We rent out self-driving delivery robots to hotels, where guests, luggage trolleys and lift doors treat them roughly.
We need a new indoor robot that takes meals and parcels from kitchen or reception to the rooms, 3,000 a year.

1. Up to four guests are served on one round, and none can reach another's goods. Each space takes a parcel 150 x 280 x 200 mm. There are two loading levels, with 10 kg on each.
2. The spaces open and shut by themselves. Meanwhile nothing may come more than 120 mm ahead of the closed front or make the robot wider than 800 mm.
3. It drives at 0.7 m/s, and can turn round in a passage 700 mm wide. Staff must see over it: 1.2 m high at most.
4. Fully laden, it takes ramps of 1 in 10, sills of 12 mm and lift gaps of 25 mm. It stays put on the ramp if power fails.
5. It runs 9 hours on a charge, at 60 W on average, and recharges within 8 hours on our 48 V docks. Their two contacts press upward on the robot's centreline, 28 mm apart front to back, and meet faces 21 mm above the floor.
6. An adult can strike an emergency stop without bending, at 0.85 m or higher. Touching something in front also stops the robot.
7. Guests use a touch screen of at least 10 inches, standing.
8. With a flat battery, one person can roll it away, and staff, but not guests, can recover the goods undamaged.
9. A spill of 0.4 litres in any space is caught and can be carried to a sink.
10. Two people lift it into a van: 48 kg at most.
11. Bodywork scuffed close to the floor and the battery are changed with hand tools, leaving doors and screen in place.

The maker assembles electrical service machines by hand. The volume won't carry large press dies.

The designer's answer:

I start with the weights, because ramps, sills and stability all follow from them. Adding up the parts gives about 50 kg, an estimate still to be weighed and already over the limit. With 20 kg of goods that makes 70 kg, or 687 N. A ramp of 1 in 10 pulls back with 68 N.

**Turning in 700 mm, and keeping grip**

The robot must turn on the spot, so the two drive wheels stand at mid-length with a castor near each corner. The centre of a front corner's curve lies about 201 mm from the turning axis. Add its 94 mm radius and the 8 mm bumper, and the robot turns in a circle of about 610 mm. With the axle 180 mm further back, the front corners would sweep a circle of about 930 mm.

Six wheels don't all touch an uneven floor unless some are sprung. At the crest of the ramp, the floor rises about 175 x 0.1 / 2 = 9 mm between the castors. I give the drive wheels 15 mm of travel each way. A trailing arm would be simpler, but pull and braking would then change the wheel's load. Instead each wheel sits in a carrier that slides upright on two 12 mm rods.

The spring gives 4.8 x (122 - 92) = 144 N. With the weight of wheel and carrier, about 184 N reaches the floor. At a friction of 0.5 the pair can pull 184 N, and still 112 N with both wheels at full droop, against the ramp's 68 N.

I buy 6.5 inch hub motors, which need no reducer. Their rated 5 N m gives 2 x 5 / 0.0825 = 121 N, and 93 rpm gives 0.80 m/s. The wheel runs 44 mm outside the rods, so 256 N at full bump makes 11.3 N m. Over bushes 52 mm apart, shared by two rods, that is 108 N each. Peak drive adds about 170 N at right angles and twists the carrier on its rods, so a bush sees about 210 N of its 410 N.

The sill is harder. Laden, the castors carry 687 - 368 = 319 N. Their wheels trail, 150 mm ahead of the axle and 200 mm behind it, so with a central load 319 x 200 / 350 = 182 N stands in front. A 75 mm wheel needs 1.08 times its load to mount 12 mm, so about 197 N. The motors' peak gives 242 N, but grip gives only 184 N at 0.5 and 221 N at 0.6. Stiffer springs would help, yet they would take weight off the castors. The empty robot leaves only 123 N there, so a castor lifts at 123 x 0.14 = 17 N m sideways; at the 48 kg allowed, 471 - 368 = 103 N is left, and 14 N m. I stop at this spring. Larger castors would gain nothing: these need a friction of 197 / 368 = 0.54, but the drive wheels themselves need 0.61 to mount the sill. So the tyres are of a softer rubber, 55 Shore A, which must grip at 0.7, to be tested.

The base plate is 4 mm steel, folded into a trough. The castors stand under its raised ends, and the battery lies between them, 33 mm above the floor. On a flat plate over the castors it would stand 71 mm higher, in a robot that is already tall for its footprint.

**Doors that stay close to the shell**

A leaf hinged at its outer edge would swing some 120 mm forward, which leaves nothing of the limit. A roller shutter needs tracks beside the food, where crumbs and drink collect. I hang each of the four leaves on a four-bar linkage: an upright shaft with two 106 mm arms, and a 135 mm follower that sets the leaf's angle. The leaf comes forward by about 80 mm at most, then goes round to the side. With all four open the robot is about 700 mm wide.

A worm gear motor of 1 N m turns each shaft. Even 1 kg hanging 150 mm out asks only 0.15 N m on the ramp. The current limit of 1.2 N m leaves 11 N at the arm's end, which is gentle on fingers there, but 1.2 / 0.03 = 40 N at 30 mm from the shaft; pinching between links, leaves and covers is to be tested. The 100 degree stroke takes about 2.1 s, plus a slow approach to the stop. A ring in the drive slips at 1.5 N m, so a guest who forces an unlocked leaf doesn't strip the worm. A sprung bolt blocks the shut arm, also without power.

Each level has a moulded ABS liner and a removable divider, which ends 6 mm behind the shut leaves to keep a hand from reaching round it. It has no grip hole, which would let fingers through. Ribs 8 mm high stiffen both its faces. One runs up the front edge, where staff grip it with both leaves open, and reaches 8 mm behind a neighbour's shut leaf; the bare edge would overlap that leaf by only 0.25 mm. Two slide-out trays per level, with rims 28 mm high, hold about 1.8 litres each.

**When the power is gone**

The stop button drops two relays, which cut the wheel drive and the 12 V of doors and brakes. Springs then close a brake of 8 N m in each hub. The laden ramp asks 68 x 0.0825 / 2 = 2.8 N m a wheel.

To roll a dead robot, staff hold a button behind the rear hatch. It frees the brakes from a separate 12 V, 2 Ah pack, which feeds their 12 W for about two hours. For the goods, a cord runs from each bolt to a toggle behind the lower back cover. Four M4 screws keep guests out, and also make this slow.

**What it is made from**

The upper frame is three levels of aluminium plate joined by eight extruded uprights. A welded frame would need jigs and straightening, while these screw together square. The deck below is 4 mm aluminium and the back panel 2 mm; in steel, at 3 and 2 mm, they would weigh over 3 kg more. The deck is a fifth less stiff than the steel one would be, but stronger. The panel keeps the frame square: 500 N sideways bends the strips between its windows with only about 6 N/mm². Plates are laser cut and folded, as large dies are ruled out. Followers and arms, 12,000 and 24,000 a year, do pay for small stamping dies. The 3 mm covers are PC-ABS, injection moulded in white, with draft on bosses and ribs. Ribs inside the lower covers stand 0.3 mm off the deck and the base plate, so a kick goes into the chassis. The skirt is a separate black ABS moulding with rubber strips, as it takes the scuffs.

The lidar looks out through a slot 217 to 254 mm up, where it meets suitcases that a sensor on the head would miss. The wall behind it is cut to a prow that leaves 270 degrees free. A camera under the screen looks down at the floor ahead. The bumper is a bought rubber safety edge.

A cable trunk with a branch at the waist climbs the back panel, beside a network cable. Both unplug, as does the lead of the camera under the screen, so that the head comes off. The hub leads have loops for the suspension's travel.

Assembly runs upward. Castors, battery and electronics go on the base plate; the suspension is built on the upturned deck; then come frame, liners, head, covers and skirt, the leaves, and last the lower back cover with its hatch. The side covers' screws are reached from inside the cabins, through plugged holes. For a new battery, the lower back cover comes off, the leads are unplugged, and the pack drops through the skirt with its tray.

**Against the brief**

- Parcel size: met; each tray is 179 x 381 mm inside, for 150 x 280, and the levels are 296 and 300 mm high at the front, for 200. Separation: no finger passes through the closed divider, but its front stands 150 mm ahead of the grooves. There 50 N would bend the bare sheet by 50 x 150³ / (3 x 2,200 x 670) = 38 mm. The ribs raise the 670 mm⁴ to about 3,800, which leaves 7 mm, plus what the sheet gives between the grooves. A guest who bends it more than 8 mm aside could pull it out past the neighbour's leaf, so this is to be tested. If the ribs don't hold it, the divider also needs a screw into the liner. 10 kg a level: to be tested.
- Opening: met, about 80 mm forward and 700 mm wide.
- Speed, turning and height: met, at 0.80 m/s, 610 mm and 1,081 mm.
- Ramp: met for drive and brakes. Stability across it is to be tested, as the castors lift early.
- Sill: missed from a standstill at a friction of 0.5; with a run-up, to be tested. Gap: a castor dips 2 mm rolling straight across, but its 25 mm tyre can sink in if it swivels there; to be tested, and if it sticks, the castors need wider wheels.
- Running time: 48 x 12 / 60 = 9.6 h with a new pack, to be tested. Once it has lost 7% it misses the 9 h, so it needs more capacity, to be worked out from its ageing. Charging: 12 Ah at 2 A is 6 h plus the taper with the robot off, to be tested. What it draws while docked comes off the 2 A, and has to be added up. The buyer must also say whether the docks give 2 A at the full pack's voltage, which is above 48 V.
- Dock: met; the strips lie 21 mm up and 28 mm apart, and are 100 mm long to forgive sideways error.
- Stop button: met, at 0.99 m. Bumper stop: to be tested near the floor; missed for a table's edge, as the bumper ends 50 mm up. Contact pads must cover the front above it, with leads past the door links.
- Screen: met, 11.6 inches.
- Dead robot: provided for; pushing it with one hand on a button about 340 mm up, and the cords, are to be tested.
- Spill: met on level floor and standing on the ramp, where much of it would run over a 9 mm rim. The rims are 28 mm high: 22 mm at the low end holds 22 x 220 / 2 x 179 mm³, or 0.43 litres; braking on the ramp is to be tested.
- Mass: missed, by about 2 kg. The steel base plate, 5.1 kg, must be aluminium too, half as thick again: 5.1 x 1.5 x 2.7 / 7.85 = 2.6 kg. Its folds, nuts and screws, and the height of all that stands on it, have to be worked out for that. It saves only 2.5 kg, so thinner covers and liners must make up for what the other changes add, to be weighed.
- Skirt and battery: met, with hand tools and the robot on a stand.
- Rough treatment: knocks from trolleys and lift doors, and pulling at a locked leaf, are to be tested.

One weakness remains outside the list. A push of about 491 x 0.15 / 1 = 74 N at 1 m height tips the empty robot, and 471 x 0.15 / 1 = 71 N once it weighs 48 kg. The passage leaves 90 mm more, so the castors must move outward with the skirt; push tests must show how far, as the robot first leans on its springs.

Not yet in the model that follows, and holding up its release: castors, skirt, contact pads, a larger battery and weight, which the rest adds to.

design.py (build123d, millimetres) builds the pieces and their assembly, and ends with product, the parts list, where each made piece names the folder of its shop programs. Its other words: bodies: what moves as one, the first standing still; joins: how the copies of a body hold; joints: a tree, each at 0 in the pose drawn; stops: copies that meet at the end of a range; loops: pins that close a linkage; rolls: how it runs on the floor; springs: their two ends; cables: drawn only; order: each copy with the way it comes from, and how far; show: about six seconds of the product at work; along: threaded on before the wire is fixed; limbs: a latch, tab or flap that bends as part of its piece; carries: the load of its use; yearly: how many are made in a year; spec: the ratings, loads, sizes and flows of such a product; drives: what moves each axis; tools: tool points with their payload; harnesses: wires and cables with their ends, holds and runs, cut to length. Part 1 of 4:

FILE: design.py
"""Hotel delivery robot: two sprung hub motors, four castors, two cabins behind four powered leaves, a touch screen on top.
The doors face +y, the stop button -y; the origin lies on the floor between the drive wheels."""

import math
from functools import cache

from build123d import *


# ---------------------------------------------------------------- skin
WALL = 3  # moulded covers
SEAM = 1  # between fixed covers
RIB_T, RIB_GAP = 1.3, 0.3  # a rib at its crest, and from there to the plate that it bears on
SIDE_RIB_Y, BACK_RIB_X, BACK_RIB_Z = 114, 140, (97, 340)
SIDE_TAB = (214.8, 53)  # x, z: the side ribs reach down behind the skirt's rim
DOOR_GAP = 2.5
CROWNS = (2000, 700, 620)  # plan radii of the sides, the back and the front
SKIN_ROWS = [  # back (y, z), front (y, z), half width, corner radius at the back, at the front
    ((-267, 30), (267, 30), 219, 92, 98),
    ((-271, 150), (272, 150), 227, 96, 104),
    ((-270, 255), (269, 255), 229, 97, 106),
    ((-266, 420), (257, 420), 229.5, 97, 106),
    ((-260, 575), (244, 575), 229, 96, 106),
    ((-253, 720), (230, 720), 227, 95, 106),
    ((-248, 810), (220, 810), 225, 94, 105),
    ((-243, 872), (212, 860), 222, 94, 104),
    ((-208, 950), (204, 890), 213, 96, 100),
    ((-153, 1025), (195, 915), 200, 97, 94),
    ((-137, 1054), (182, 944), 195, 94, 88),
    ((-116, 1074), (166, 968), 190, 90, 82),
    ((-78, 1080), (142, 982), 183, 80, 74),
]
SHOULDER_ROWS = [((-266, 838), (300, 838), 244, 115, 115), ((-186, 874), (220, 874), 164, 35, 35)]  # the ledge round the neck
SHOULDER_EDGE = 8
CHEEK_FOOT, CHEEK_SLOPE, CHEEK_CROWN, CHEEK_BLEND = (-68, 885), 48, 420, 45  # the cheeks rise from the ledge to the head top
NECK_ROWS = [((-221, 830), (421, 830), 203, 86, 86), ((-132, 1066), (332, 1066), 188, 94, 94)]
NECK_CROWNS = (3500, 700, 620)
NECK_FOOT, NECK_LEAN = 853, 18
BAND_BACK, BAND_TILT, BAND_H, BAND_END = (-152, 1024), 20, 23, 135  # light band: lower edge, slope, height, length along each side
BAND_LAND = 51  # under the screen's plane; a flat on the band's tips for the gate
SCREEN_MID, SCREEN_TILT = (32, 1031), 24
GLASS = (356, 226, 2)
LCD = (278, 168, 7)  # 11.6 inch module
PICTURE = (257, 145)
MICROPHONE_Y, MICROPHONE_PITCH, MICROPHONE_HOLE = 80, 24, 2
SKIRT_Z = (24, 64, 94)  # underside, top edge along the sides, top edge across the ends
SKIRT_STEP = (150, 185)
SKIRT_ROWS = [((-268, 24), (268, 24), 220, 94, 94), ((-273, 124), (273, 124), 225, 99, 99)]
SKIRT_CROWNS = (2000, 680, 680)
LAMP_CORNER, LAMP_H = (122, 197), 18
LAMP_GATE = (168, 243.2)  # in the middle of the lens's lower edge
SKIRT_HOLE_AT, SKIRT_HOLE = (212, -175, 65), 6
RIM_SCREW_AT = (90, 72)  # x, z across the skirt's ends
SKIRT_LANE = 110  # the strip of floor between the openings for battery and axle
EDGE_Z, EDGE_PROUD, EDGE_END = (32, 50), 8, 165  # the collision strip
RUB_PROUD, RUB_END = 5, 135  # the rubbing strips run on from it, round the rear corners
DOCK_STEP, DOCK_STEP_X, DOCK_STEP_Z = 0.8, (132, 120), 44  # the rebate along the foot of the skirt's back
SLOT_Z, SLOT_END = (217, 254), -58  # lidar slot
PROW = (54, 110)  # corner of the wall behind the lidar
COVER_SEAM_Z = 575
CORNER_SEAM = ((160, -172), (250, -235))  # between the back covers and the side covers
DOOR_TOP = 944
HEAD_TOP_Z = DOOR_TOP + DOOR_GAP
DOOR_EDGE = [(119, SLOT_Z[1]), (78, 842, 120), (123, 915, 40), (123, HEAD_TOP_Z - SEAM)]  # y, z, radius
VENT_X, VENT_Z, VENT_PITCH, VENT_HOLE = 127, (505, 760), 5.5, 3
FAN_T, FAN_DUCT, FAN_SEAL = 10, 39, (40, 58, 9)  # the duct's inside; the foam frame's inside, outside and thickness, squeezed by 28 %
BACK_SCREW_X, BACK_SCREW_Z = 176, (325, 552)
HATCH, HATCH_Z, HATCH_T, HATCH_NOTCH = (88, 92, 32), 355, 2, (18, 7)
STOP_AT = (-160, 992)
STOP_DISH, STOP_SUNK = 52, 11
GRILLE_AT, GRILLE_R = (98, -42), 33
SPEAKER_AT, SPEAKER_SUNK, SPEAKER_PITCH = (98, -30), 24, 42
POD, POD_Y, POD_Z = (168, 44), (154, 202), 950
POD_WINDOW = (187.5, 942.5)  # y, z of the corner that is cut from the pod's lower edge
POD_CAMERA, POD_CAMERA_AT, POD_CAMERA_DIP = (106, 15, 24), (176, 954), 45  # it sees the floor from 0.2 m ahead of the bumper
SCOOP_Y, SCOOP_Z, SCOOP_BLEND = 236, 187, 3  # pockets in front of the low stereo camera
EYE_X, EYE_Z, EYE = 67, 200, (26, 9)
SONAR_X, SONAR_Z, SONAR_PITCH, SONAR_D = 110.5, 159, 25, 16
SKY_Y, SKY_Z, SKY_WINDOW, SKY_WINDOW_T = -95, 1076, (48, 22), 1  # ceiling camera

# ---------------------------------------------------------------- chassis
WHEEL_D, WHEEL_W, TRACK = 165, 45, 370
AXLE_Z = WHEEL_D / 2
AXLE_D, AXLE_FLATS, RIM_R = 16, 14, 66
TRAVEL = 15  # each way; the wheels slide upright, so that neither pull nor braking changes their load
ROD_D, ROD_Y, ROD_THREAD = 12, 62, 15
BALL_BUSH, BUSH_SEAT, BUSH_SHOULDER = (21, 30), 21.02, (16, 3)  # LM12UU, bonded in an H7 bore
CARRIER_X, CARRIER_W, CARRIER_Z = 141, 30, (76, 102, 161)  # underside, spring's seat, top of the two towers
CAP, CAP_PITCH, CAP_THREAD = (30, 56, 8), 36, 15
AXLE_NOTCH = (120, -36, 31)  # x and both y: cap, axle and wheel come out downward through base plate and skirt
WHEEL_SLOT = (157.5, 210.5, -88, 84)  # both x and both y, in the skirt
BUFFER_D, BUFFER_BORE, BUSH_SPACER_D = 28, 11.5, 20  # the buffers are stretched 4 % over the rods
SPRING_WIRE, SPRING_D, SPRING_COILS, SPRING_FREE = 3, 32, 7, 122  # 4.8 N/mm and 145 N as fitted: a wheel presses with 184 N
DAMPER, DAMPER_ROD, DAMPER_Y, DAMPER_THREAD = (15, 66), (6, 60), -32, 11
SEAT_T, SEAT_SPIGOT = 3, (26, 7)
CASTOR_X, CASTOR_Y = 140, 175
CASTOR_D, CASTOR_W, CASTOR_H, CASTOR_TRAIL, CASTOR_T = 75, 25, 100, 25, 2.5
CASTOR_HOLES = (61.5, 51.5)
BASE_Z, BASE_T, TROUGH = 33, 4, 100
BASE_TOP, SHELF_TOP = BASE_Z + BASE_T, CASTOR_H + BASE_T
DECK_Z, DECK_T = 200, 4
CHASSIS_X, CHASSIS_Y = 205, (-230, 245)  # the plates' edges behind the covers' ribs
STAY_X, STAY_Z, STAY_FOOT = 72, (44, 88), 27  # the stays between trough and skirt
DECK_TOP = DECK_Z + DECK_T
POST_D, POST_THREAD = 14, 12
BATTERY, BATTERY_PLAY, TRAY = (150, 156, 87), 1.5, (196, 172)  # it comes out downward, with its tray
STRAP_TOP = BASE_Z + BATTERY[2] + 9
RESERVE, RESERVE_AT, RESERVE_PITCH = (31, 74, 53), (-138, -170), 86  # the pack that frees the brakes when all else is dead
COMPUTER, DRIVER = (104, 104, 28), (150, 76, 31)
TOP_PAD, PAD_R = (100, 100, 10), 3  # foam on the battery, squeezed by 30 %
DRIVER_Y = 148
LIDAR_Y, LIDAR_D = 185, 56
SENSOR_WALL_Y = 217  # front face of the sensor bracket
STRIP, STRIP_Y, STRIP_PITCH = (100, 14, 3), (-232, -204), 70  # dock contacts under the skirt
STRIP_SLEEVE, WASHER_T, NUT_H = (3.2, 6), 0.8, 2.4  # sleeves through the skirt's floor take the contact pressure

# ---------------------------------------------------------------- upper frame
PLATE_T, THIN_T = 3, 2
FLOOR_Z = SLOT_Z[1]
WAIST_Z = (574, 600)  # the room between the two waist plates
ARCH_Z = (828, 923)  # feet and top of the head plate
LEVEL_Z = (FLOOR_Z + PLATE_T, WAIST_Z[1] + PLATE_T)  # the faces that the liners stand on
UPRIGHT_X, UPRIGHT_Y, UPRIGHT, PORT_PITCH, UPRIGHT_WEB = 204, (63, -110), (12, 30), 19, 3
UPRIGHT_L = (WAIST_Z[0] - PLATE_T - LEVEL_Z[0], ARCH_Z[0] - LEVEL_Z[1])
SIDE_SCREW_END = 65  # from each end of an upright
PANEL_Y = -216.5  # back face of the back panel
SWITCH_X, SWITCH_Y, ROCKER_CUT, SWITCH_PITCH = 14, -250, (19.2, 13), 24
BUTTON_TRAVEL, BUTTON_DEPTH = 2.5, 26
CABIN, CABIN_H, LINER_T = (384, 385), (296, 300), 2.7
FOOT_D, FOOT_H = 20, (4, 8)  # the lower liner slides out under its door links, the upper one over them
LINER_Z = [z + foot for z, foot in zip(LEVEL_Z, FOOT_H)]
LINER_BACK, LINER_FRONT, LINER_DRAFT = -208, (112, 78), 0.7
HAUNCH_Z, HAUNCH = 190, (28, 53)  # where the upper liner's sides and back lean in under the head, and by how much
PLUG_HOLE = 8  # in the liners, in front of each screw of the covers and the head
SPILL_TRAY, SPILL_TRAY_AT, SPILL_TRAY_T = (182, 384, 28), (96, -9), 1.5  # each holds 1.8 litres, or 0.43 on the ramp, and slides out
APRON, APRON_STEP, APRON_SLOPE = 53, (12, 2.5), 0.025  # the tray's front reaches over the door links and bolts, and drains aft
LINER_SCREW_AT = (70, 120)
DIVIDER_T = 3
DIVIDER_FRONT = ((260, 236), (232, 186))  # y at foot and head: the edge runs 6 behind the shut leaves, and keeps a hand out of the next compartment
DIVIDER_KNEE = (204, 250)  # y, z where the upper edge leans back with its leaves
DIVIDER_RIB, DIVIDER_RIB_BACK, DIVIDER_RIB_Z, DIVIDER_LIP_Z = 8, -100, (50, 110, 170, 230), (40, 235)  # height on each face, rear end, levels above the tray rims; ends of the upright rib at the front edge
DETENT_Y, DETENT_ARM, DETENT_NOSE, DETENT_HOLE = 150, (65, 6), 2, 6.5  # a sprung nose holds the divider with 4 N
DETENT_LIFT = 1.9  # degrees
SERVICE_WINDOW, SERVICE_Y = (150, 124), (0, -136)  # under the liners, over computer and boards
SERVICE_LID, GASKET_T, GASKET_SEATED = (186, 140), 2, 1.3
POD_TAB_Y, CAMERA_TAB_X = 168, (12, 54)
BRACKET_TOP, BRACKET_FRONT = 1045, 112
BAND_LAMP, BAND_LAMP_AT = (130, 10, 3), 52
HEAD_COMPUTER = (120, 80, 18)
BRACKET_SUNK, NECK_SUNK = 30, 28  # the screen bracket under the glass and behind the stop button

# ---------------------------------------------------------------- door linkage, as on the upper right leaf
SHAFT_AT, WRIST_AT, PIVOT_AT, TOE_AT = (UPRIGHT_X, 98), (131, 175), (168, 82), (51, 150)
BUSH_WALL, PRESS_FIT = 1, 0.04  # in reamed seats
LOWER_AHEAD = 34  # the lower linkage stands further forward
DOOR_SWING = 100
LINK_T, LINK_GAP, END_PLAY = 4, 1.1, 0.1
ARM_W, FOLLOWER_W, TAIL_W = (26, 14), 14, 16
ARM_SPAN, SHAFT_D, PIN_D, PIN_L = 166, 15, 6, 5.2
SHAFT_L = ARM_SPAN + LINK_T + 3
TAIL_L, TAIL_ANGLE = 60, 262.6  # the follower's tail carries the magnet for the end sensors
HANGER_Y, HANGER_X, HANGER_SCREW_END = 190, (46, 89), 28
HANGER_T, HANGER_PLAY = 3, (0.7, END_PLAY)  # it rests on the arm below; the gap above takes up bending and welding
HANGER_FROM = [LINK_GAP + LINK_T + BUSH_WALL + play for play in HANGER_PLAY]
HANGER_H = ARM_SPAN - LINK_T - 2 * BUSH_WALL - sum(HANGER_PLAY)
HANGER_SCREWS = [(x, z) for x in HANGER_X for z in (HANGER_SCREW_END, HANGER_H - HANGER_SCREW_END)]
BEARER_FROM, BEARER_SCREWS = LINK_GAP + SHAFT_L + END_PLAY + BUSH_WALL, (18, 32)
BEARER, BEARER_FOOT, BEARER_HOLE = (14, 40, 8), (65, 30), 5  # sawn from angle; the wide holes set the shaft's end play
SOCKET, JOURNAL_L = (11.5, 17), 6
CLUTCH_HUB, CLUTCH_BORE_L, CLUTCH_RING_L = (10, 16), 11.6, 10  # a tolerance ring between hub and socket slips at 1.5 N m, and saves the worm from a hand
CLUTCH_JOURNAL, DRIVE_BUSH_SEAT = 2, 12.1  # the hub runs in a bush of the plate, which keeps the leaf's weight off the motor's shaft
LOCK_AT, LOCK, LOCK_PITCH = (156, 167), (28, 16, 22), 20  # its sprung bolt stands in the way of the shut door's arm
BOLT_D, BOLT_HOLE, BOLT_PROUD, BOLT_STROKE = 6, 6.3, 4.5, 5
BOLT_BEVEL, LOCK_TURN = 37, 15  # degrees; the bevel faces the closing arm and follower, which ride the bolt down
WIPER, WIPER_SEAT = (12, 2), 1.4  # a foam ring round the bolt, squeezed by 30 % against the plate
CORD_DEPTH, CORD_X, TOGGLE, TOGGLE_Z = 19, (104, 88), (8, 16), 562  # each bolt's release cord ends behind the lower back cover
ADJUSTER_L = (8, 8)  # head and thread
SLOT_SEAL = (16, 7.5)  # from the shaft's axis, and across; squeezed by 12 % in the motor's slot
MOTOR_SHAFT, MOTOR_FLAT, MOTOR_THREAD = 6, 2.5, 5
FOLLOWER_SWING = 84.4
DOOR_STOP_R, DOOR_STOP_ANGLE, DOOR_STOP = 55, 163.5, (12, 5)  # one rubber stop meets the follower when shut, and its tail when open
MOTOR_TAGS = -70.5
MOTOR_HOLES = [(x, y) for x in (-25, 8) for y in (-9, 9)]

# ---------------------------------------------------------------- holes and bosses
CLEAR = {3: 3.4, 3.5: 3.9, 4: 4.5, 5: 5.5, 6: 6.6}
BOSS_D, BOSS_PILOT = 7, 2.8  # for 3.5 thread-forming screws
SINK = {3: 6.8, 3.5: 7}
CLINCH_D, STANDOFF_D = {3: 4.2, 4: 5.4, 6: 8.7}, {3: 4.2, 4: 7.1}  # their holes, by thread
RUN_FIT, MAGNET_SEAT, UNIT_THREAD = 0.05, 6.1, 6
SIDES = (1, -1)
UP, DOWN, AHEAD, ASTERN, RIGHT, LEFT = (0, 0, 1), (0, 0, -1), (0, 1, 0), (0, -1, 0), (1, 0, 0), (-1, 0, 0)
STANDING, HANGING = (Align.CENTER, Align.CENTER, Align.MIN), (Align.CENTER, Align.CENTER, Align.MAX)


def both_sides(*points):
    return [(side * p[0], *p[1:]) for p in points for side in SIDES]


def grid(across, along, at=(0, 0)):
    return [(at[0] + i * across / 2, at[1] + j * along / 2) for j in SIDES for i in SIDES]


SPRINGS = both_sides((CARRIER_X, 0))
GUIDE_RODS = [(x, way * ROD_Y) for x, _ in SPRINGS for way in SIDES]
DAMPERS = both_sides((CARRIER_X, DAMPER_Y))
CASTORS = grid(2 * CASTOR_X, 2 * CASTOR_Y)
CASTOR_SCREWS = [p for castor in CASTORS for p in grid(*CASTOR_HOLES, castor)]
POSTS = both_sides((165, 122), (165, -122), (162, -216))
SLOT_SPACERS = [*both_sides((108, 32), (176, -60), (130, -185)), (0, 94)]  # behind the lidar's field
WAIST_SPACERS = [*both_sides((UPRIGHT_X, 30), (UPRIGHT_X, -78), (120, -192)), (0, -56)]
SKIRT_SCREWS = both_sides((135, 43), (131, -78))
STAY_SCREWS = both_sides((56, 54), (56, 78))  # x, z
STRAP_SCREWS = grid(184, 100)
TRAY_SCREWS = grid(176, 152)
COMPUTER_SCREWS = grid(60, 116)
RESERVE_HOLES = [(0, way * RESERVE_PITCH / 2) for way in SIDES]
RESERVE_SCREWS = [(RESERVE_AT[0], RESERVE_AT[1] + y) for _, y in RESERVE_HOLES]
DRIVER_SCREWS = grid(162, 50, (0, DRIVER_Y))
LIDAR_SCREWS = grid(32, 32, (0, LIDAR_Y))
SLOT_COVER_SCREWS = both_sides((185, 30), (120, 98))
SENSOR_FOOT_SCREWS = both_sides((55, 201))
FRONT_COVER_SCREWS = both_sides((158, 126), (158, 170))  # x, z
UPPER_COVER_SCREWS = both_sides((140, 650), (80, 790))  # x, z
PANEL_SCREW_AT = (100, 16)  # x, height over a level plate
PANEL_SCREWS = both_sides(*[(PANEL_SCREW_AT[0], z + PANEL_SCREW_AT[1]) for z in LEVEL_Z])
SWITCH_SCREWS = both_sides((52, HATCH_Z))
HATCH_MAGNETS = [(0, HATCH_Z + way * 30) for way in SIDES]
VENTS = both_sides(*[(VENT_X, z) for z in VENT_Z])
FAN_SCREWS = [(x + way * math.copysign(16, x), z - way * 16) for x, z in VENTS for way in SIDES]
BACK_SCREWS = both_sides(*[(BACK_SCREW_X, z) for z in BACK_SCREW_Z])
SIDE_SCREWS = [(y, z + rise) for y in UPRIGHT_Y for z, length in zip(LEVEL_Z, UPRIGHT_L) for rise in (SIDE_SCREW_END, length - SIDE_SCREW_END)]
HEAD_SCREWS = both_sides((45, -137), (95, 128))
TOP_SCREWS = grid(306, 90)  # in the screen's plane
NECK_SCREWS = grid(84, 48, (0, -12))  # round the stop button
POD_SCREW_X, CAMERA_SCREW_X = 72, 45
CAMERA_HOLES = both_sides((CAMERA_SCREW_X, 0))
WAIST_BAND_SCREWS = both_sides((60, 215), (178, 191))
WAIST_BAND_SPRUE = (0, 215)  # its scar lies in a hole of the lid
STRIP_SCREWS = both_sides(*[(STRIP_PITCH / 2, y) for y in STRIP_Y])
SKIRT_HOLES = [*zip(both_sides(SKIRT_HOLE_AT), (RIGHT, LEFT)), ((0, 269, sum(EDGE_Z) / 2), AHEAD)]  # place and way out
SPEAKER_SCREWS = both_sides(*[(SPEAKER_AT[0] + way * SPEAKER_PITCH / 2, SPEAKER_AT[1] + SPEAKER_PITCH / 2) for way in SIDES])
PORTS = both_sides(*[(UPRIGHT_X, y + way * PORT_PITCH / 2) for y in UPRIGHT_Y for way in SIDES])
LINER_SCREWS = both_sides(*[(LINER_SCREW_AT[0], z + LINER_SCREW_AT[1]) for z in LINER_Z])
LINER_FEET = (
    [*both_sides((170, -12), (125, -150), (115, 60), (145, 150)), (0, -100), (0, 125)],
    [*both_sides((170, -12), (125, -150), (94, 45)), (0, -38), (0, 73), (0, 130)],
)
LID_SCREWS = grid(168, 90)
HEAD_COMPUTER_SCREWS = grid(100, 60)
SKY_SCREWS = both_sides((11, SKY_Y))
BOARD_T = 1.6
POWER_BOARD, POWER_AT = (180, 100), (0, -168, SHELF_TOP + 8)
MOTION_BOARD, MOTION_AT = (130, 80), (0, 0, STRAP_TOP + 35)
DOOR_BOARD, DOOR_BOARD_AT = (130, 110), (0, -145, WAIST_Z[0] + 5)
BOARD_EDGE = 5  # from a board's edges to its screws

# ---------------------------------------------------------------- cable ways and sockets
HUB_TIES = both_sides((108, 122))  # on the front shelf
TRUNK_TIES = [(86, 305), (86, 420), (20, 535), (20, 650), (20, 780)]  # x, z on the back panel
FAN_TIE = (96, 680)
DECK_BACK, DECK_TIE_Z, DECK_TIES = CHASSIS_Y[0], 19, {"trunk": 68, "switches": -12, "network": -95}  # along the deck's rear edge
TIE_MOUNT = (12.5, 12.5, 3.5)
MOUNTS = {  # what a tie mount sticks on, where, and the way it faces
    "drive supply": ("Battery strap-1", (66.5, 0, STRAP_TOP), UP),
    "right sonar": ("Deck-1", (50, 135, DECK_Z), DOWN),
    "left sonar": ("Deck-1", (-50, 135, DECK_Z), DOWN),
    "low camera": ("Deck-1", (28, 130, DECK_Z), DOWN),
    "right brake": ("Deck-1", (92, 76, DECK_Z), DOWN),
    "left brake": ("Deck-1", (-92, 76, DECK_Z), DOWN),
    "network": ("Base plate-1", (-113, -170, SHELF_TOP), UP),
    "upper right": ("Waist lid-1", (95, -12, WAIST_Z[1]), DOWN),
    "upper left": ("Waist lid-1", (-95, -12, WAIST_Z[1]), DOWN),
    "lower right": ("Waist plate-1", (65, 28, WAIST_Z[0]), UP),
    "lower left": ("Waist plate-1", (-65, 28, WAIST_Z[0]), UP),
    "switches": ("Back panel-1", (0, PANEL_Y, 282), ASTERN),
}
MOUTHS = {  # width, height and depth of the standard sockets
    "XT30": (10.2, 5.2, 6), "MR30": (11.7, 5.5, 6), "Micro-Fit 2x1": (6.9, 3.9, 6), "USB-A": (12.5, 5.1, 12), "USB-C": (8.4, 2.6, 6.5), "RJ45": (11.9, 8.3, 13),
    **{f"JST PH {pins}": (2 * pins + 1.8, 4.5, 4.5) for pins in (2, 3, 4, 8)},
}
SOCKETS = {  # kind, mouth and way out, in the unit's own frame
    "Navigation computer": {
        "supply": ("Micro-Fit 2x1", (14, -COMPUTER[1] / 2, 14), ASTERN), "network": ("RJ45", (-38, -COMPUTER[1] / 2, 14), ASTERN), "serial": ("JST PH 3", (-COMPUTER[0] / 2, 0, 14), LEFT),
        "lidar": ("USB-A", (0, COMPUTER[1] / 2, 16), AHEAD), "camera": ("USB-A", (28, COMPUTER[1] / 2, 16), AHEAD),
    },
    "Wheel driver": {
        "supply": ("XT30", (62, -DRIVER[1] / 2, 22), ASTERN), "bus": ("JST PH 3", (-25, -DRIVER[1] / 2, 22), ASTERN),
        "right phases": ("MR30", (DRIVER[0] / 2, 0, 16), RIGHT), "right sensors": ("JST PH 8", (DRIVER[0] / 2, 22, 16), RIGHT),
        "left phases": ("MR30", (-DRIVER[0] / 2, 0, 16), LEFT), "left sensors": ("JST PH 8", (-DRIVER[0] / 2, 22, 16), LEFT),
    },
    "Head computer": {
        "supply": ("Micro-Fit 2x1", (18, HEAD_COMPUTER[1] / 2, 10), AHEAD), "sky": ("JST PH 4", (0, HEAD_COMPUTER[1] / 2, 10), AHEAD), "lamp": ("JST PH 3", (33, HEAD_COMPUTER[1] / 2, 10), AHEAD),
        "right speaker": ("JST PH 2", (48, HEAD_COMPUTER[1] / 2, 10), AHEAD), "left speaker": ("JST PH 2", (-48, HEAD_COMPUTER[1] / 2, 10), AHEAD),
        "screen": ("USB-C", (HEAD_COMPUTER[0] / 2, 0, 10), RIGHT), "network": ("RJ45", (-HEAD_COMPUTER[0] / 2, 15, 10), LEFT), "camera": ("USB-A", (-HEAD_COMPUTER[0] / 2, -15, 10), LEFT),
    },
    "Lidar": {"data": ("USB-C", (0, 0, 0), DOWN)},
    "Low camera": {"data": ("USB-C", (28, 9, 8), AHEAD)},
    "Sky camera": {"data": ("JST PH 4", (0, 0, 0), DOWN)},
    "Sonar": {"data": ("JST PH 4", (0, 11, 10), AHEAD)},
}


def facing(point, way):
    """A plane whose z points along way; its x is the robot's where that can be."""
    return Plane(point, x_dir=(0, way[0], 0) if way[0] else (1, 0, 0), z_dir=way)


def leaning(at, angle):
    """A plane through (y, z) that slopes down toward the front."""
    return facing((0, *at), (0, math.sin(math.radians(angle)), math.cos(math.radians(angle))))


SCREEN_PLANE = leaning(SCREEN_MID, SCREEN_TILT)
BAND_PLANE = leaning(BAND_BACK, BAND_TILT)
STOP_PLANE = leaning(STOP_AT, NECK_LEAN - 90)
POD_CAMERA_PLANE = leaning(POD_CAMERA_AT, 90 + POD_CAMERA_DIP)
SKIRT_FLARE = (SKIRT_ROWS[1][1][0] - SKIRT_ROWS[0][1][0]) / (SKIRT_ROWS[1][1][1] - SKIRT_ROWS[0][1][1])
RIM_TURN = math.asin(RIM_SCREW_AT[0] / SKIRT_CROWNS[2])
RIM_Y = SKIRT_ROWS[0][1][0] + SKIRT_FLARE * (RIM_SCREW_AT[1] - SKIRT_Z[0]) - SKIRT_CROWNS[2] * (1 - math.cos(RIM_TURN))
RIM_PLANE = leaning((RIM_Y, RIM_SCREW_AT[1]), math.degrees(math.atan(SKIRT_FLARE)))  # square to the skirt's front wall, through its screws
RIM_SEATS = [Rot(0, 0, turn) * RIM_PLANE.location * Pos(side * RIM_SCREW_AT[0], 0) * Rot(-90, side * math.degrees(RIM_TURN), 0) for turn in (0, 180) for side in SIDES]


def across(y):
    """The upright plane at y, drawn in x and z; its normal points aft."""
    return Plane.XZ.offset(-y)


def level(z):
    return Plane.XY.offset(z)


# ================================================================ shared features
def outline(points):
    """A polygon; a third number at a point rounds that corner."""
    area = sum(a[0] * b[1] - b[0] * a[1] for a, b in zip(points, [*points[1:], points[0]]))
    with BuildSketch() as sketch:
        Polygon(*[p[:2] for p in points[:: 1 if area > 0 else -1]], align=None)
        for u, v, radius in (p for p in points if len(p) == 3):
            fillet(sketch.vertices().sort_by_distance((u, v, 0))[0], radius)
    return sketch.sketch


def symmetric(points):
    return [*points, *[(-p[0], *p[1:]) for p in reversed(points)]]


def prism(plane, points, depth=None):
    """The outline drawn out from its plane, or right through the robot."""
    with BuildPart() as block:
        with BuildSketch(plane):
            add(outline(points))
        extrude(amount=depth or 1200, both=depth is None)
    return block.part


def slab(z0, z1):
    return prism(level(z0), symmetric([(300, -320), (300, 320)]), z1 - z0)


def cushion(half, length, r_back, r_front, crowns=CROWNS):
    """The robot's plan: four crowned sides and four corners, all tangent."""
    side, ends = Vector(half - crowns[0], 0), []
    flip = lambda p: Vector(-p.X, p.Y)
    with BuildSketch() as sketch:
        with BuildLine():
            for way, crown, r in ((-1, crowns[1], r_back), (1, crowns[2], r_front)):
                end = Vector(0, way * (length / 2 - crown))
                a, b, d = crowns[0] - r, crown - r, (end - side).length
                centre = side + (end - side).normalized().rotate(Axis.Z, way * math.degrees(math.acos((a * a + d * d - b * b) / (2 * a * d)))) * a
                u, v = (centre - side).normalized(), (centre - end).normalized()
                corner = [centre + u * r, centre + (u + v).normalized() * r, centre + v * r]
                ThreePointArc(*corner)
                ThreePointArc(corner[2], (0, way * length / 2), flip(corner[2]))
                ThreePointArc(*map(flip, corner))
                ends.append(corner[0])
            ThreePointArc(ends[0], (half, 0), ends[1])
            ThreePointArc(flip(ends[0]), (-half, 0), flip(ends[1]))
        make_face()
    face = sketch.face()
    return face if face.normal_at().Z > 0 else -face


def lofted(rows, crowns=CROWNS):
    with BuildPart() as body:
        for back, front, half, r_back, r_front in rows:
            tilt = math.degrees(math.atan2(back[1] - front[1], front[0] - back[0]))
            with BuildSketch(leaning([(a + b) / 2 for a, b in zip(back, front)], tilt)):
                add(cushion(half, math.dist(back, front), r_back, r_front, crowns))
        loft()
    return body.part


def narrowed(rows, inset, drop=0):
    return [((b[0] + inset, b[1] - drop), (f[0] - inset, f[1] - drop), *(size - inset for size in sizes)) for b, f, *sizes in rows]


@cache
def skin(inset=0):
    """The outer body that the covers are cut from, or the room so far inside it."""
    rows, last = [], len(SKIN_ROWS) - 1
    for k, row in enumerate(SKIN_ROWS):
        below, above, ends = SKIN_ROWS[max(k - 1, 0)], SKIN_ROWS[min(k + 1, last)], []
        for end, way in ((0, 1), (1, -1)):
            inward = (Vector(above[end]) - Vector(below[end])).normalized().rotate(Axis.Z, -90 * way)
            if k == last:
                inward = Vector(0, -1).rotate(Axis.Z, -SCREEN_TILT)
            ends.append(tuple(Vector(row[end]) + inward * inset)[:2])
        rows.append((*ends, *(size - inset * (0.5 if k == last else 1) for size in row[2:])))
    return lofted(rows)


@cache
def neck(inset=0):
    return lofted(narrowed(NECK_ROWS, inset), NECK_CROWNS)


@cache
def torso(inset=0):
    """The skin below the head top, with the ledge round the neck and the cheeks that rise from it."""
    slope = leaning(CHEEK_FOOT, 90 - CHEEK_SLOPE)
    with BuildPart() as scoop:
        add(prism(Plane.YZ, [(-300, 841 - inset), (140, 841 - inset), (140, 1000), (-300, 1000)]))
        add(lofted(narrowed(SHOULDER_ROWS, 0, 1.1 * inset)), mode=Mode.SUBTRACT)
        with Locations(slope * Pos(0, CHEEK_CROWN) * Rot(0, 0, 90)):
            Cylinder(CHEEK_CROWN - inset, 900, mode=Mode.SUBTRACT)
    with BuildPart() as body:
        add(skin(inset))
        add(slab(0, 975), mode=Mode.INTERSECT)
        add(scoop.part, mode=Mode.SUBTRACT)
        cheek = body.faces().filter_by(GeomType.CYLINDER).edges()
        ledge = body.faces().filter_by(lambda f: 830 < f.center().Z < 880 and f.normal_at().Z > 0.8).edges()
        fillet([e for e in cheek if e in ledge], CHEEK_BLEND + inset)
        flank = body.faces().filter_by(lambda f: f.bounding_box().size.Z > 500).edges()
        top = body.faces().filter_by(lambda f: 830 < f.center().Z < 970 and f.normal_at().Z > 0.4).edges()
        fillet([e for e in top if e in flank], SHOULDER_EDGE - inset)
    return body.part


@cache
def boss(length):
    """A screw boss, from its seat at z = 0 toward the wall that carries it."""
    with BuildPart() as tube:
        Cone(BOSS_D / 2, BOSS_D / 2 + 0.011 * length, length, align=STANDING)
        Cone(BOSS_PILOT / 2 + 0.05, BOSS_PILOT / 2 + 0.05 - 0.009 * length, length, align=STANDING, mode=Mode.SUBTRACT)
    return tube.part


@cache
def rib(length, depth, spread=0.02):
    """A drafted rib along x, from its crest at z = 0 toward the wall that carries it."""
    with BuildPart() as web:
        for z in (0, depth):
            with BuildSketch(level(z)):
                Rectangle(length + 2 * spread * z, RIB_T + 0.02 * z)
        loft(ruled=True)
    return web.part


def seat_boss(length, seat, depth, gussets=False):
    """A boss that ends in a seat for an insert or a magnet."""
    with BuildPart() as tube:
        Cone(4.6, 4.6 + 0.011 * length, length, align=STANDING)
        if gussets:
            with Locations((0, 0, depth)), PolarLocations(0, 2, angular_range=180):
                add(rib(11, length - depth, 0.3))
        Cone(seat / 2 - 0.2, seat / 2 - 0.2 - 0.009 * length, length, align=STANDING, mode=Mode.SUBTRACT)
        Cylinder(seat / 2, depth, align=STANDING, mode=Mode.SUBTRACT)
    return tube.part


def honeycomb(pitch, radius):
    """Centres of the holes of a round grille."""
    n = math.ceil(radius / pitch) + 1
    spots = [(pitch * (i + j / 2), pitch * j * math.sqrt(3) / 2) for i in range(-n, n + 1) for j in range(-n, n + 1)]
    return [p for p in spots if math.hypot(*p) <= radius]


def mirrored(piece):
    with BuildPart() as other:
        add(piece)
        mirror(about=Plane.YZ, mode=Mode.REPLACE)
    return other.part


# ================================================================ moulded pieces
# A moulding is what its blank and its outside have in common. The outside is the solid that shows, with its holes and
# recesses; the blank is the piece's outline, less the room behind the wall, with the bosses and ribs.
def moulding(blank, outside):
    with BuildPart() as piece:
        add(blank)
        add(outside, mode=Mode.INTERSECT)
    return piece.part


def back_zone(gap):
    (x0, y0), (x1, y1) = CORNER_SEAM
    return prism(Plane.XY, symmetric([(x0, y0 + gap), (x1, y1 + gap), (x1, -320)]))


def band_line(y, rise=0):
    return (y, BAND_BACK[1] + rise - (y - BAND_BACK[0]) * math.tan(math.radians(BAND_TILT)))


def skirt_line(rise):
    return symmetric([(SKIRT_STEP[0], SKIRT_Z[1] + rise, 20), (SKIRT_STEP[1], SKIRT_Z[2] + rise, 20), (300, SKIRT_Z[2] + rise)][::-1])


def door_zone():
    """All that lies ahead of the side covers' front edges."""
    return prism(Plane.YZ, [*[(y + DOOR_GAP, *rest) for y, *rest in DOOR_EDGE], (320, DOOR_EDGE[-1][1]), (320, DOOR_EDGE[0][1])])


@cache
def side_cover_outside(upper):
    return torso() if upper else skin() - prism(Plane.XZ, [(SIDE_TAB[0], 0), (300, 0), (300, SKIRT_Z[1] + SEAM), (SIDE_TAB[0], SKIRT_Z[1] + SEAM)])


@cache
def side_cover_blank(upper):
    """The lower cover's ribs bear on the deck and the base plate against a kick, and hook behind the skirt against a pull."""
    front, top = DOOR_EDGE[0][0], DOOR_EDGE[-1][1]
    tip = BAND_BACK[0] + (BAND_BACK[1] - SEAM - top) / math.tan(math.radians(BAND_TILT))
    slot = [(front, SKIRT_Z[1] + SEAM), (front, SLOT_Z[0]), (SLOT_END, SLOT_Z[0], 14), (SLOT_END, SLOT_Z[1], 14)]
    crest, rib_top = CHASSIS_X + RIB_GAP, DECK_TOP + 3
    with BuildPart() as room:
        add(torso(WALL) if upper else skin(WALL))
        with Locations(*[facing((UPRIGHT_X + UPRIGHT[0] / 2, y, z), RIGHT) for y, z in SIDE_SCREWS]):
            add(boss(19), mode=Mode.SUBTRACT)
    with BuildPart() as blank:
        add(prism(Plane.YZ.offset(150), [*slot, *DOOR_EDGE, (tip, top), band_line(-300, -SEAM), *skirt_line(SEAM)[:2:-1]], 100))
        add(slab(COVER_SEAM_Z + SEAM / 2, 1200) if upper else slab(0, COVER_SEAM_Z - SEAM / 2), mode=Mode.INTERSECT)
        add(back_zone(SEAM / 2), mode=Mode.SUBTRACT)
        add(neck(-0.6) & prism(Plane.YZ, [(-300, 840), (76, 840), (76, 1060), (-300, 1060)]), mode=Mode.SUBTRACT)
        add(room.part, mode=Mode.SUBTRACT)
        if not upper:
            with Locations(*[Plane((crest, way * SIDE_RIB_Y, (SIDE_TAB[1] + rib_top) / 2), UP, RIGHT) for way in SIDES]):
                add(rib(rib_top - SIDE_TAB[1], 30))
            with Locations(facing((crest, 0, DECK_Z + DECK_T / 2), RIGHT)):
                add(rib(2 * SIDE_RIB_Y, 30))
    return blank.part


def make_upper_right_side_cover():
    return moulding(side_cover_blank(True), side_cover_outside(True))


def make_upper_left_side_cover():
    return mirrored(make_upper_right_side_cover())


def make_lower_right_side_cover():
    return moulding(side_cover_blank(False), side_cover_outside(False))


def make_lower_left_side_cover():
    return mirrored(make_lower_right_side_cover())


def fan_duct():
    """A square collar from a fan's outlet at z = 0 to the grille."""
    with BuildPart() as duct:
        for side, draft, mode in ((FAN_DUCT + 2 * RIB_T, 0.02, Mode.ADD), (FAN_DUCT, -0.02, Mode.SUBTRACT)):
            for z in (0, 30):
                with BuildSketch(level(z)):
                    RectangleRounded(side + draft * z, side + draft * z, (side + draft * z - FAN_DUCT) / 2 + 3)
            loft(ruled=True, mode=mode)
    return duct.part


def vent_holes(z):
    with BuildPart() as pins:
        with BuildSketch(across(PANEL_Y)):
            with Locations(*both_sides((VENT_X, z))), Locations(*honeycomb(VENT_PITCH, 3.1 * VENT_PITCH)):
                Circle(VENT_HOLE / 2)
        extrude(amount=50)
    return pins.part


@cache
def upper_back_cover_blank():
    with BuildPart() as room:
        add(torso(WALL))
        with Locations(across(PANEL_Y)), Locations(*UPPER_COVER_SCREWS):
            add(boss(28), mode=Mode.SUBTRACT)
        with Locations(across(PANEL_Y - FAN_T - RIB_GAP)), Locations(*both_sides((VENT_X, VENT_Z[1]))):
            add(fan_duct(), mode=Mode.SUBTRACT)
    with BuildPart() as blank:
        add(back_zone(-SEAM / 2))
        add(slab(COVER_SEAM_Z + SEAM / 2, 900), mode=Mode.INTERSECT)
        add(neck(-0.6), mode=Mode.SUBTRACT)
        add(room.part, mode=Mode.SUBTRACT)
        add(vent_holes(VENT_Z[1]), mode=Mode.SUBTRACT)
    return blank.part


def make_upper_back_cover():
    return moulding(upper_back_cover_blank(), torso())


def hatch_zone(grow):
    with BuildPart() as zone:
        with BuildSketch(across(SWITCH_Y + 10)), Locations((0, HATCH_Z)):
            RectangleRounded(HATCH[0] + 2 * grow, HATCH[1] + 2 * grow, HATCH[2] + grow)
        extrude(amount=50)
    return zone.part


@cache
def lower_back_cover_outside():
    with BuildPart() as outside:
        add(skin())
        add(hatch_zone(0.8) - skin(HATCH_T + 0.2), mode=Mode.SUBTRACT)
        with Locations(across(PANEL_Y - WALL)), Locations(*BACK_SCREWS):  # wells for the screws
            Cone(4.1, 4.6, 36, align=STANDING, mode=Mode.SUBTRACT)
    return outside.part


@cache
def lower_back_cover_blank():
    with BuildPart() as blank:
        add(back_zone(-SEAM / 2))
        add(slab(SKIRT_Z[2] + SEAM, COVER_SEAM_Z - SEAM / 2), mode=Mode.INTERSECT)
        add(skin(WALL), mode=Mode.SUBTRACT)
        add(hatch_zone(3.5) - skin(HATCH_T + 2.2))  # the ledge that the hatch lies on
        with Locations(across(PANEL_Y)), Locations(*BACK_SCREWS):
            Cone(6.1, 6.5, 28, align=STANDING)
            Cone(CLEAR[4] / 2 + 0.1, CLEAR[4] / 2, 5, align=STANDING, mode=Mode.SUBTRACT)
        with Locations(across(PANEL_Y - FAN_T - RIB_GAP)), Locations(*both_sides((VENT_X, VENT_Z[0]))):
            add(fan_duct())
        with Locations(*[Plane((side * BACK_RIB_X, CHASSIS_Y[0] - RIB_GAP, sum(BACK_RIB_Z) / 2), UP, ASTERN) for side in SIDES]):
            add(rib(BACK_RIB_Z[1] - BACK_RIB_Z[0], 30))
        add(hatch_zone(-5), mode=Mode.SUBTRACT)
        with BuildSketch(across(SWITCH_Y)), Locations((0, HATCH_Z + HATCH[1] / 2 + 2)):  # finger-nail notch
            SlotOverall(*HATCH_NOTCH)
        extrude(amount=25, taper=1, mode=Mode.SUBTRACT)
        add(vent_holes(VENT_Z[0]), mode=Mode.SUBTRACT)
    return blank.part


def make_lower_back_cover():
    return moulding(lower_back_cover_blank(), lower_back_cover_outside())


@cache
def hatch_blank():
    with BuildPart() as room:
        add(skin(HATCH_T))
        with Locations(across(SWITCH_Y)), Locations(*HATCH_MAGNETS):
            add(seat_boss(19, MAGNET_SEAT, 3), mode=Mode.SUBTRACT)  # for 6 x 3 magnets
    with BuildPart() as blank:
        add(hatch_zone(0))
        add(room.part, mode=Mode.SUBTRACT)
    return blank.part


def make_hatch():
    return moulding(hatch_blank(), skin())


@cache
def base_front(inset):
    """The skin under the lidar slot, with a pocket in front of each camera eye."""
    with BuildPart() as pocket:
        for y, grow in ((SCOOP_Y - inset, inset), (SCOOP_Y + 50 - inset, inset + 2)):
            with BuildSketch(across(y)):
                low, high = SCOOP_Z + 1 - grow, SCOOP_Z + 41 - grow
                add(outline([(17 - grow / 2, high), (50 - grow / 2, low, 14 + grow), (148 + grow / 2, low, 14 + grow), (184 + grow / 2, high)]))
        loft()
    with BuildPart() as body:
        add(skin(inset))
        add(prism(Plane.YZ, [(80, 40), (300, 40), (300, SLOT_Z[0] - 4 - inset), (80, SLOT_Z[0] + 1 - inset)]), mode=Mode.INTERSECT)
        fillet(body.faces().sort_by(Axis.Z)[-1].edges().filter_by(lambda e: e.center().Y > 81), 6 - inset)
        add([pocket.part, mirrored(pocket.part)], mode=Mode.SUBTRACT)
        add(prism(Plane.YZ, [*skirt_line(SEAM - 2 * inset), (-300, 0), (300, 0)]), mode=Mode.SUBTRACT)
    return body.part


@cache
def front_cover_outside():
    with BuildPart() as outside:
        add(base_front(0))
        curved = outside.faces().filter_by(GeomType.BSPLINE)
        pockets = curved.filter_by(lambda f: f.center().Y > SCOOP_Y and f.normal_at().Y < 0.1)
        rim = (curved - pockets).edges()
        fillet([e for e in pockets.edges() if e in rim], SCOOP_BLEND)
    return outside.part


@cache
def front_cover_blank():
    back = DOOR_EDGE[0][0] + SEAM
    with BuildPart() as room:
        add(base_front(WALL))
        with Locations(*[facing((x, SENSOR_WALL_Y, z), AHEAD) for x, z in FRONT_COVER_SCREWS]):
            add(boss(33), mode=Mode.SUBTRACT)
        with Locations(facing((0, CHASSIS_Y[1] + RIB_GAP, CASTOR_H + BASE_T / 2), AHEAD)):  # bears on the base plate
            add(rib(280, 25), mode=Mode.SUBTRACT)
    with BuildPart() as blank:
        add(prism(Plane.YZ, [(300, 62), (back, 62), (back, 240), (300, 240)]))
        add(room.part, mode=Mode.SUBTRACT)
        with BuildSketch(across(SCOOP_Y - 2 * WALL)), Locations(*both_sides((EYE_X, EYE_Z))):
            SlotOverall(EYE[0] + 1, EYE[1] + 1)
        extrude(amount=-3 * WALL, mode=Mode.SUBTRACT)
        with BuildSketch(across(SCOOP_Y)), Locations(*both_sides((SONAR_X, SONAR_Z))), GridLocations(SONAR_PITCH, 0, 2, 1):
            Circle(SONAR_D / 2 + 0.5)
        extrude(amount=-40, mode=Mode.SUBTRACT)
        with BuildSketch(level(SLOT_Z[0] - 10)):  # the lidar stands in this notch
            add(outline(symmetric([(LIDAR_D / 2 + 2.5, back - 5), (LIDAR_D / 2 + 0.5, LIDAR_Y + LIDAR_D / 2 + 1, LIDAR_D / 2)])))
        extrude(amount=40, mode=Mode.SUBTRACT)
    return blank.part


def make_front_cover():
    return moulding(front_cover_blank(), front_cover_outside())


def plan(z, inset):
    """The skin's outline at a height under the shoulder, so far inside."""
    low, high = next(pair for pair in zip(SKIN_ROWS, SKIN_ROWS[1:]) if pair[1][0][1] >= z)
    share = (z - low[0][1]) / (high[0][1] - low[0][1])
    back, front, half, r_back, r_front = (round(a + (b - a) * share, 1) for a, b in zip((low[0][0], low[1][0], *low[2:]), (high[0][0], high[1][0], *high[2:])))
    return Pos(0, (back + front) / 2) * cushion(half - inset, front - back - 2 * inset, r_back - inset, r_front - inset)


def slot_floor(inset):
    """The floor of the lidar slot, and the prow behind it that leaves 270 degrees free."""
    with BuildPart() as body:
        for z, lean in ((190, 2), (FLOOR_Z - 0.5 + inset, 0)):
            with BuildSketch(level(z)):
                add(outline(symmetric([(PROW[0] - 0.4 * inset, PROW[1] + lean - inset, 50 - inset), (280 - 0.4 * inset, sum(PROW) - 280 + lean - inset), (280, -130)])))
        loft()
        add(slab(150, SLOT_Z[0] - inset))
    return body.part


@cache
def slot_cover_blank():
    front = DOOR_EDGE[0][0]
    with BuildPart() as blank:
        with BuildSketch(level(DECK_TOP + 5)):
            add(outline(symmetric([(LIDAR_D / 2, LIDAR_Y - 10), (LIDAR_D / 2 + 1.5, front), (240, front), (240, SLOT_END - 8)])))
            add(plan(SLOT_Z[0], WALL + 0.6), mode=Mode.INTERSECT)
            with Locations((0, LIDAR_Y)):
                Circle(LIDAR_D / 2 + 1, mode=Mode.SUBTRACT)
        extrude(amount=FLOOR_Z - 0.5 - DECK_TOP - 5)
        add(slot_floor(LINER_T), mode=Mode.SUBTRACT)
        with Locations(level(DECK_TOP)), Locations(*SLOT_COVER_SCREWS):
            add(boss(13))
    return blank.part


def make_slot_cover():
    return moulding(slot_cover_blank(), slot_floor(0))


def linkage_plane(upper, depth=0):
    """Where a door's linkage lies: so far above the upper waist plate, or under the lower one."""
    return Plane((0, 0, LEVEL_Z[1] + depth)) if upper else Plane((0, LOWER_AHEAD, WAIST_Z[0] - PLATE_T - depth))


def leaf_bosses(upper):
    return [linkage_plane(upper, HANGER_FROM[upper] + z).from_local_coords((x, HANGER_Y)) for x, z in HANGER_SCREWS]


@cache
def leaf_blank(upper):
    gap, under = DOOR_GAP / 2, POD_Z - POD[1] / 2 - DOOR_GAP
    lower_edge = [(gap, SLOT_Z[1] + 1, 3), (260, SLOT_Z[1] + 1), (260, WAIST_Z[0] - 2), (gap, WAIST_Z[0] - 2, 3)]
    notch = [(POD[0] / 2 + DOOR_GAP, DOOR_TOP), (POD[0] / 2 + DOOR_GAP, under, 18), (gap, under, 3)]
    upper_edge = [(gap, WAIST_Z[1] + 2, 3), (260, WAIST_Z[1] + 2), (260, DOOR_TOP), *notch]
    with BuildPart() as room:
        add(skin(WALL))
        with Locations(*[facing(at, AHEAD) for at in leaf_bosses(upper)]):
            add(seat_boss(47, 5, 7, gussets=True), mode=Mode.SUBTRACT)  # for M4 inserts
    with BuildPart() as blank:
        add(prism(across(300), upper_edge if upper else lower_edge, 240))
        add(door_zone(), mode=Mode.INTERSECT)
        add(room.part, mode=Mode.SUBTRACT)
    return blank.part


def make_upper_right_leaf():
    return moulding(leaf_blank(True), skin())


def make_upper_left_leaf():
    return mirrored(make_upper_right_leaf())


def make_lower_right_leaf():
    return moulding(leaf_blank(False), skin())


def make_lower_left_leaf():
    return mirrored(make_lower_right_leaf())


@cache
def waist_band_outside():
    return skin() & slab(500, WAIST_Z[1])


@cache
def waist_band_blank():
    under = WAIST_Z[1] - LINER_T
    with BuildPart() as room:
        add(skin(WALL))
        add(prism(level(under), symmetric([(240, 186), (240, 300)]), 20), mode=Mode.SUBTRACT)  # the shelf that carries the bosses
        with Locations(level(WAIST_Z[0])), Locations(*WAIST_BAND_SCREWS):
            add(boss(25), mode=Mode.SUBTRACT)
    with BuildPart() as blank:
        add(door_zone())
        add(slab(WAIST_Z[0], WAIST_Z[1] + 5), mode=Mode.INTERSECT)
        add(room.part, mode=Mode.SUBTRACT)
    return blank.part


def make_waist_band():
    return moulding(waist_band_blank(), waist_band_outside())


@cache
def skirt_body(inset=0):
    return lofted(narrowed(SKIRT_ROWS, inset, -max(inset, 0)), SKIRT_CROWNS)

def lamp_zone(gap):
    (x, y), low, high = LAMP_CORNER, SKIRT_Z[2] - LAMP_H, SKIRT_Z[2] + 27
    with BuildPart() as zone:
        for plane, start in ((Plane.XZ, x + gap), (Plane.YZ, y + gap)):
            add(prism(plane, [(start + 6, low), (300, low), (300, high), (start + 6 - (high - low) / 3, high)]), mode=Mode.ADD if plane == Plane.XZ else Mode.INTERSECT)
    return zone.part


@cache
def skirt_outside():
    with BuildPart() as outside:
        add(skirt_body())
        fillet(outside.faces().sort_by(Axis.Z)[0].edges(), 6)
        rebate = prism(across(-240), symmetric([(DOCK_STEP_X[0], SKIRT_Z[0] - 2), (DOCK_STEP_X[1], DOCK_STEP_Z)]), 50)
        add(rebate - Pos(0, DOCK_STEP) * skirt_body(), mode=Mode.SUBTRACT)
        with Locations(level(BASE_Z - WALL)), Locations(*SKIRT_SCREWS):  # wells for the screws
            Cone(6.5, 6, 10, align=HANGING, mode=Mode.SUBTRACT)
    return outside.part


@cache
def skirt_blank():
    """Its floor is open under the castors, the wheels with their axle caps, and the battery's tray."""
    (x, *notch), (inner, outer, astern, ahead) = AXLE_NOTCH, WHEEL_SLOT
    wheel_way = [(x, notch[0]), (inner, notch[0]), (inner, astern), (outer, astern), (outer, ahead), (inner, ahead), (inner, notch[1]), (x, notch[1])]
    with BuildPart() as room:
        add(skirt_body(WALL))
        fillet(room.faces().sort_by(Axis.Z)[0].edges(), 6 - WALL)
        with Locations(level(BASE_Z)), Locations(*SKIRT_SCREWS):
            Cone(9.3, 8.8, 10, align=HANGING, mode=Mode.SUBTRACT)
    with BuildPart() as blank:
        add(prism(Plane.YZ, [*skirt_line(0), (-300, 0), (300, 0)]))
        add(room.part, mode=Mode.SUBTRACT)
        with PolarLocations(0, 2):
            add([lamp_zone(0), mirrored(lamp_zone(0))], mode=Mode.SUBTRACT)
        with BuildSketch(level(SKIRT_Z[0] - 1)):
            with Locations(*CASTORS):
                Circle(CASTOR_D / 2 + CASTOR_TRAIL + 2.5)
            add([outline([(side * x, y, 6) for x, y in wheel_way]) for side in SIDES])
            RectangleRounded(TRAY[0] + 5, TRAY[1] + 5, 12)
            with Locations(*SKIRT_SCREWS):
                Circle(CLEAR[5] / 2)
            with Locations(*STRIP_SCREWS):
                Circle(STRIP_SLEEVE[1] / 2 + 0.15)
        extrude(amount=BASE_Z - SKIRT_Z[0] + 2, mode=Mode.SUBTRACT)
    return blank.part


def make_skirt():
    with BuildPart() as skirt:
        add(moulding(skirt_blank(), skirt_outside()))
        with Locations(*[facing(*hole) for hole in SKIRT_HOLES]):
            Cylinder(SKIRT_HOLE / 2, 30, mode=Mode.SUBTRACT)
        with Locations(*RIM_SEATS):
            Cylinder(CLEAR[3] / 2, 4 * WALL, mode=Mode.SUBTRACT)
            with Locations((0, 0, (CLEAR[3] - SINK[3]) / 2)):
                Cone(CLEAR[3] / 2, CLEAR[3] / 2 + WALL, WALL, align=STANDING, mode=Mode.SUBTRACT)
    return skirt.part


def lamp_lens_outside():
    return skirt_body() & lamp_zone(0.3)


def lamp_lens_blank():
    return slab(SKIRT_Z[1], SKIRT_Z[2]) - skirt_body(WALL)


def make_right_lamp_lens():
    return moulding(lamp_lens_blank(), lamp_lens_outside())


def make_left_lamp_lens():
    return mirrored(make_right_lamp_lens())


def band_end(gap):
    """The light band's top edge and slanted end, seen from the side."""
    return [tuple(BAND_PLANE.from_local_coords((0, v, h)))[1:] for v, h in ((-100, BAND_H), (BAND_END - BAND_H + gap, BAND_H), (BAND_END + gap, 0), (BAND_END + 60 + gap, -60), (-100, -60))]


def light_band_outside():
    with BuildPart() as outside:
        add(prism(Plane.YZ, [p for k, p in enumerate(band_end(0)) if k != 2]))
        split(bisect_by=SCREEN_PLANE.offset(-BAND_LAND), keep=Keep.BOTTOM)
        add(skin(), mode=Mode.INTERSECT)
    return outside.part


def light_band_blank():
    return prism(BAND_PLANE, symmetric([(260, -50), (260, 250)]), 40) - skin(WALL)


def make_light_band():
    return moulding(light_band_blank(), light_band_outside())


def glass_outline(grow):
    return cushion(GLASS[0] / 2 + grow, GLASS[1] + 2 * grow, 74 + grow, 70 + grow, (900, 760, 680))


def pod_zone(gap):
    return prism(level(POD_Z - 30), symmetric([(POD[0] / 2 - 13 + gap / 2, POD_Y[0] - gap, 22), (POD[0] / 2 + gap, POD_Y[0] + 10 - gap / 2), (POD[0] / 2 + gap + 2, 260)]), 80)


def sky_dimple(grow):
    with BuildPart() as dimple:
        with BuildSketch(level(SKY_Z - grow)), Locations((0, SKY_Y)):
            SlotOverall(*(size + grow for size in SKY_WINDOW))
        extrude(amount=12, taper=-35)
    return dimple.part


@cache
def head_top_outside():
    with BuildPart() as outside:
        add(skin())
        with BuildSketch(SCREEN_PLANE.offset(-GLASS[2])):
            add(glass_outline(0.5))
        extrude(amount=10, mode=Mode.SUBTRACT)
        add([sky_dimple(0), pod_zone(1)], mode=Mode.SUBTRACT)
    return outside.part


@cache
def head_top_blank():
    tip = BAND_BACK[0] + (BAND_BACK[1] - HEAD_TOP_Z) / math.tan(math.radians(BAND_TILT))
    with BuildPart() as room:
        add(skin(WALL))
        with BuildSketch(SCREEN_PLANE.offset(-GLASS[2] - LINER_T)):  # the ledge under the glass
            add(glass_outline(2.5))
        extrude(amount=10, mode=Mode.SUBTRACT)
        add(sky_dimple(WALL), mode=Mode.SUBTRACT)
        with Locations(SCREEN_PLANE.offset(-BRACKET_SUNK)), Locations(*TOP_SCREWS):
            add(boss(27), mode=Mode.SUBTRACT)
    with BuildPart() as blank:
        add(prism(Plane.YZ, [*band_end(0.3)[:3], (tip, HEAD_TOP_Z), (300, HEAD_TOP_Z), (300, 1200), (-240, 1200)]))
        add(room.part, mode=Mode.SUBTRACT)
        with BuildSketch(SCREEN_PLANE):
            RectangleRounded(LCD[0] + 4, LCD[1] + 4, 3)
        extrude(amount=-8, mode=Mode.SUBTRACT)
        with Locations(leaning((SKY_Y, SKY_Z - 1), SCREEN_TILT)):
            Cone(8, 7.5, 20, mode=Mode.SUBTRACT)
    return blank.part


def make_head_top():
    return moulding(head_top_blank(), head_top_outside())


def pod_body(inset):
    with BuildPart() as body:
        for y, grow in ((POD_Y[1] - inset, -2 * inset - 1.6), (POD_Y[0] - 32, -2 * inset + 1.2)):
            with BuildSketch(across(y)), Locations((0, POD_Z)):
                SlotOverall(POD[0] + grow, POD[1] + grow)
        loft()
        fillet(body.faces().sort_by(Axis.Y)[-1].edges(), 12 - inset)
    return body.part


@cache
def camera_pod_outside():
    with BuildPart() as outside:
        add(pod_body(0))
        with BuildSketch(facing((0, *POD_WINDOW), AHEAD)):
            RectangleRounded(POD_CAMERA[0] + 1, 30, 3, align=(Align.CENTER, Align.MIN))
        extrude(amount=20, taper=-3, mode=Mode.SUBTRACT)
    return outside.part


@cache
def camera_pod_blank():
    with BuildPart() as room:
        add(pod_body(LINER_T))
        with Locations(*[facing((x, POD_TAB_Y, POD_Z), AHEAD) for (x,) in both_sides((POD_SCREW_X,))]):
            add(boss(33), mode=Mode.SUBTRACT)
    with BuildPart() as blank:
        add(pod_zone(0.4))
        add(prism(Plane.YZ, [(100, 900), (POD_TAB_Y, 900), (POD_TAB_Y, POD_Z - 2), (100, POD_Z + 2)]), mode=Mode.SUBTRACT)
        add(room.part, mode=Mode.SUBTRACT)
    return blank.part


def make_camera_pod():
    return moulding(camera_pod_blank(), camera_pod_outside())


def stop_dish(grow, height=20):
    """The hollow that the stop button sits in, about the button's axis."""
    with BuildPart() as dish, Locations((0, 0, -STOP_SUNK - grow)):
        floor = STOP_DISH / 2 - 0.6 * STOP_SUNK + 0.6 * grow
        Cone(floor, floor + 0.6 * height, height, align=STANDING)
    return dish.part


@cache
def head_shell_outside():
    return neck() - STOP_PLANE * stop_dish(0)


@cache
def head_shell_blank():
    with BuildPart() as room:
        add(neck(WALL))
        add(STOP_PLANE * stop_dish(2), mode=Mode.SUBTRACT)
        with Locations(STOP_PLANE.offset(-NECK_SUNK)), Locations(*NECK_SCREWS):
            add(boss(28), mode=Mode.SUBTRACT)
        with Locations(STOP_PLANE.offset(-SPEAKER_SUNK)), Locations(*SPEAKER_SCREWS):
            add(boss(22), mode=Mode.SUBTRACT)
    with BuildPart() as blank:
        add(prism(Plane.YZ, [(-260, NECK_FOOT), (-8, NECK_FOOT, 30), (70, 930), band_line(70, -0.5), band_line(-260, -0.5)]))
        add(room.part, mode=Mode.SUBTRACT)
        with BuildSketch(STOP_PLANE.offset(5)):
            Circle(8.1)  # 16 mm panel hole
            with Locations(*both_sides(*[(GRILLE_AT[0] + u, GRILLE_AT[1] + v) for v, u in honeycomb(VENT_PITCH, GRILLE_R - 1)])):
                Circle(1.25)
        extrude(amount=-25, mode=Mode.SUBTRACT)
    return blank.part


def make_head_shell():
    return moulding(head_shell_blank(), head_shell_outside())


def stop_collar_outside():
    return Pos(0, 0, -0.3) * stop_dish(-0.3, 40)
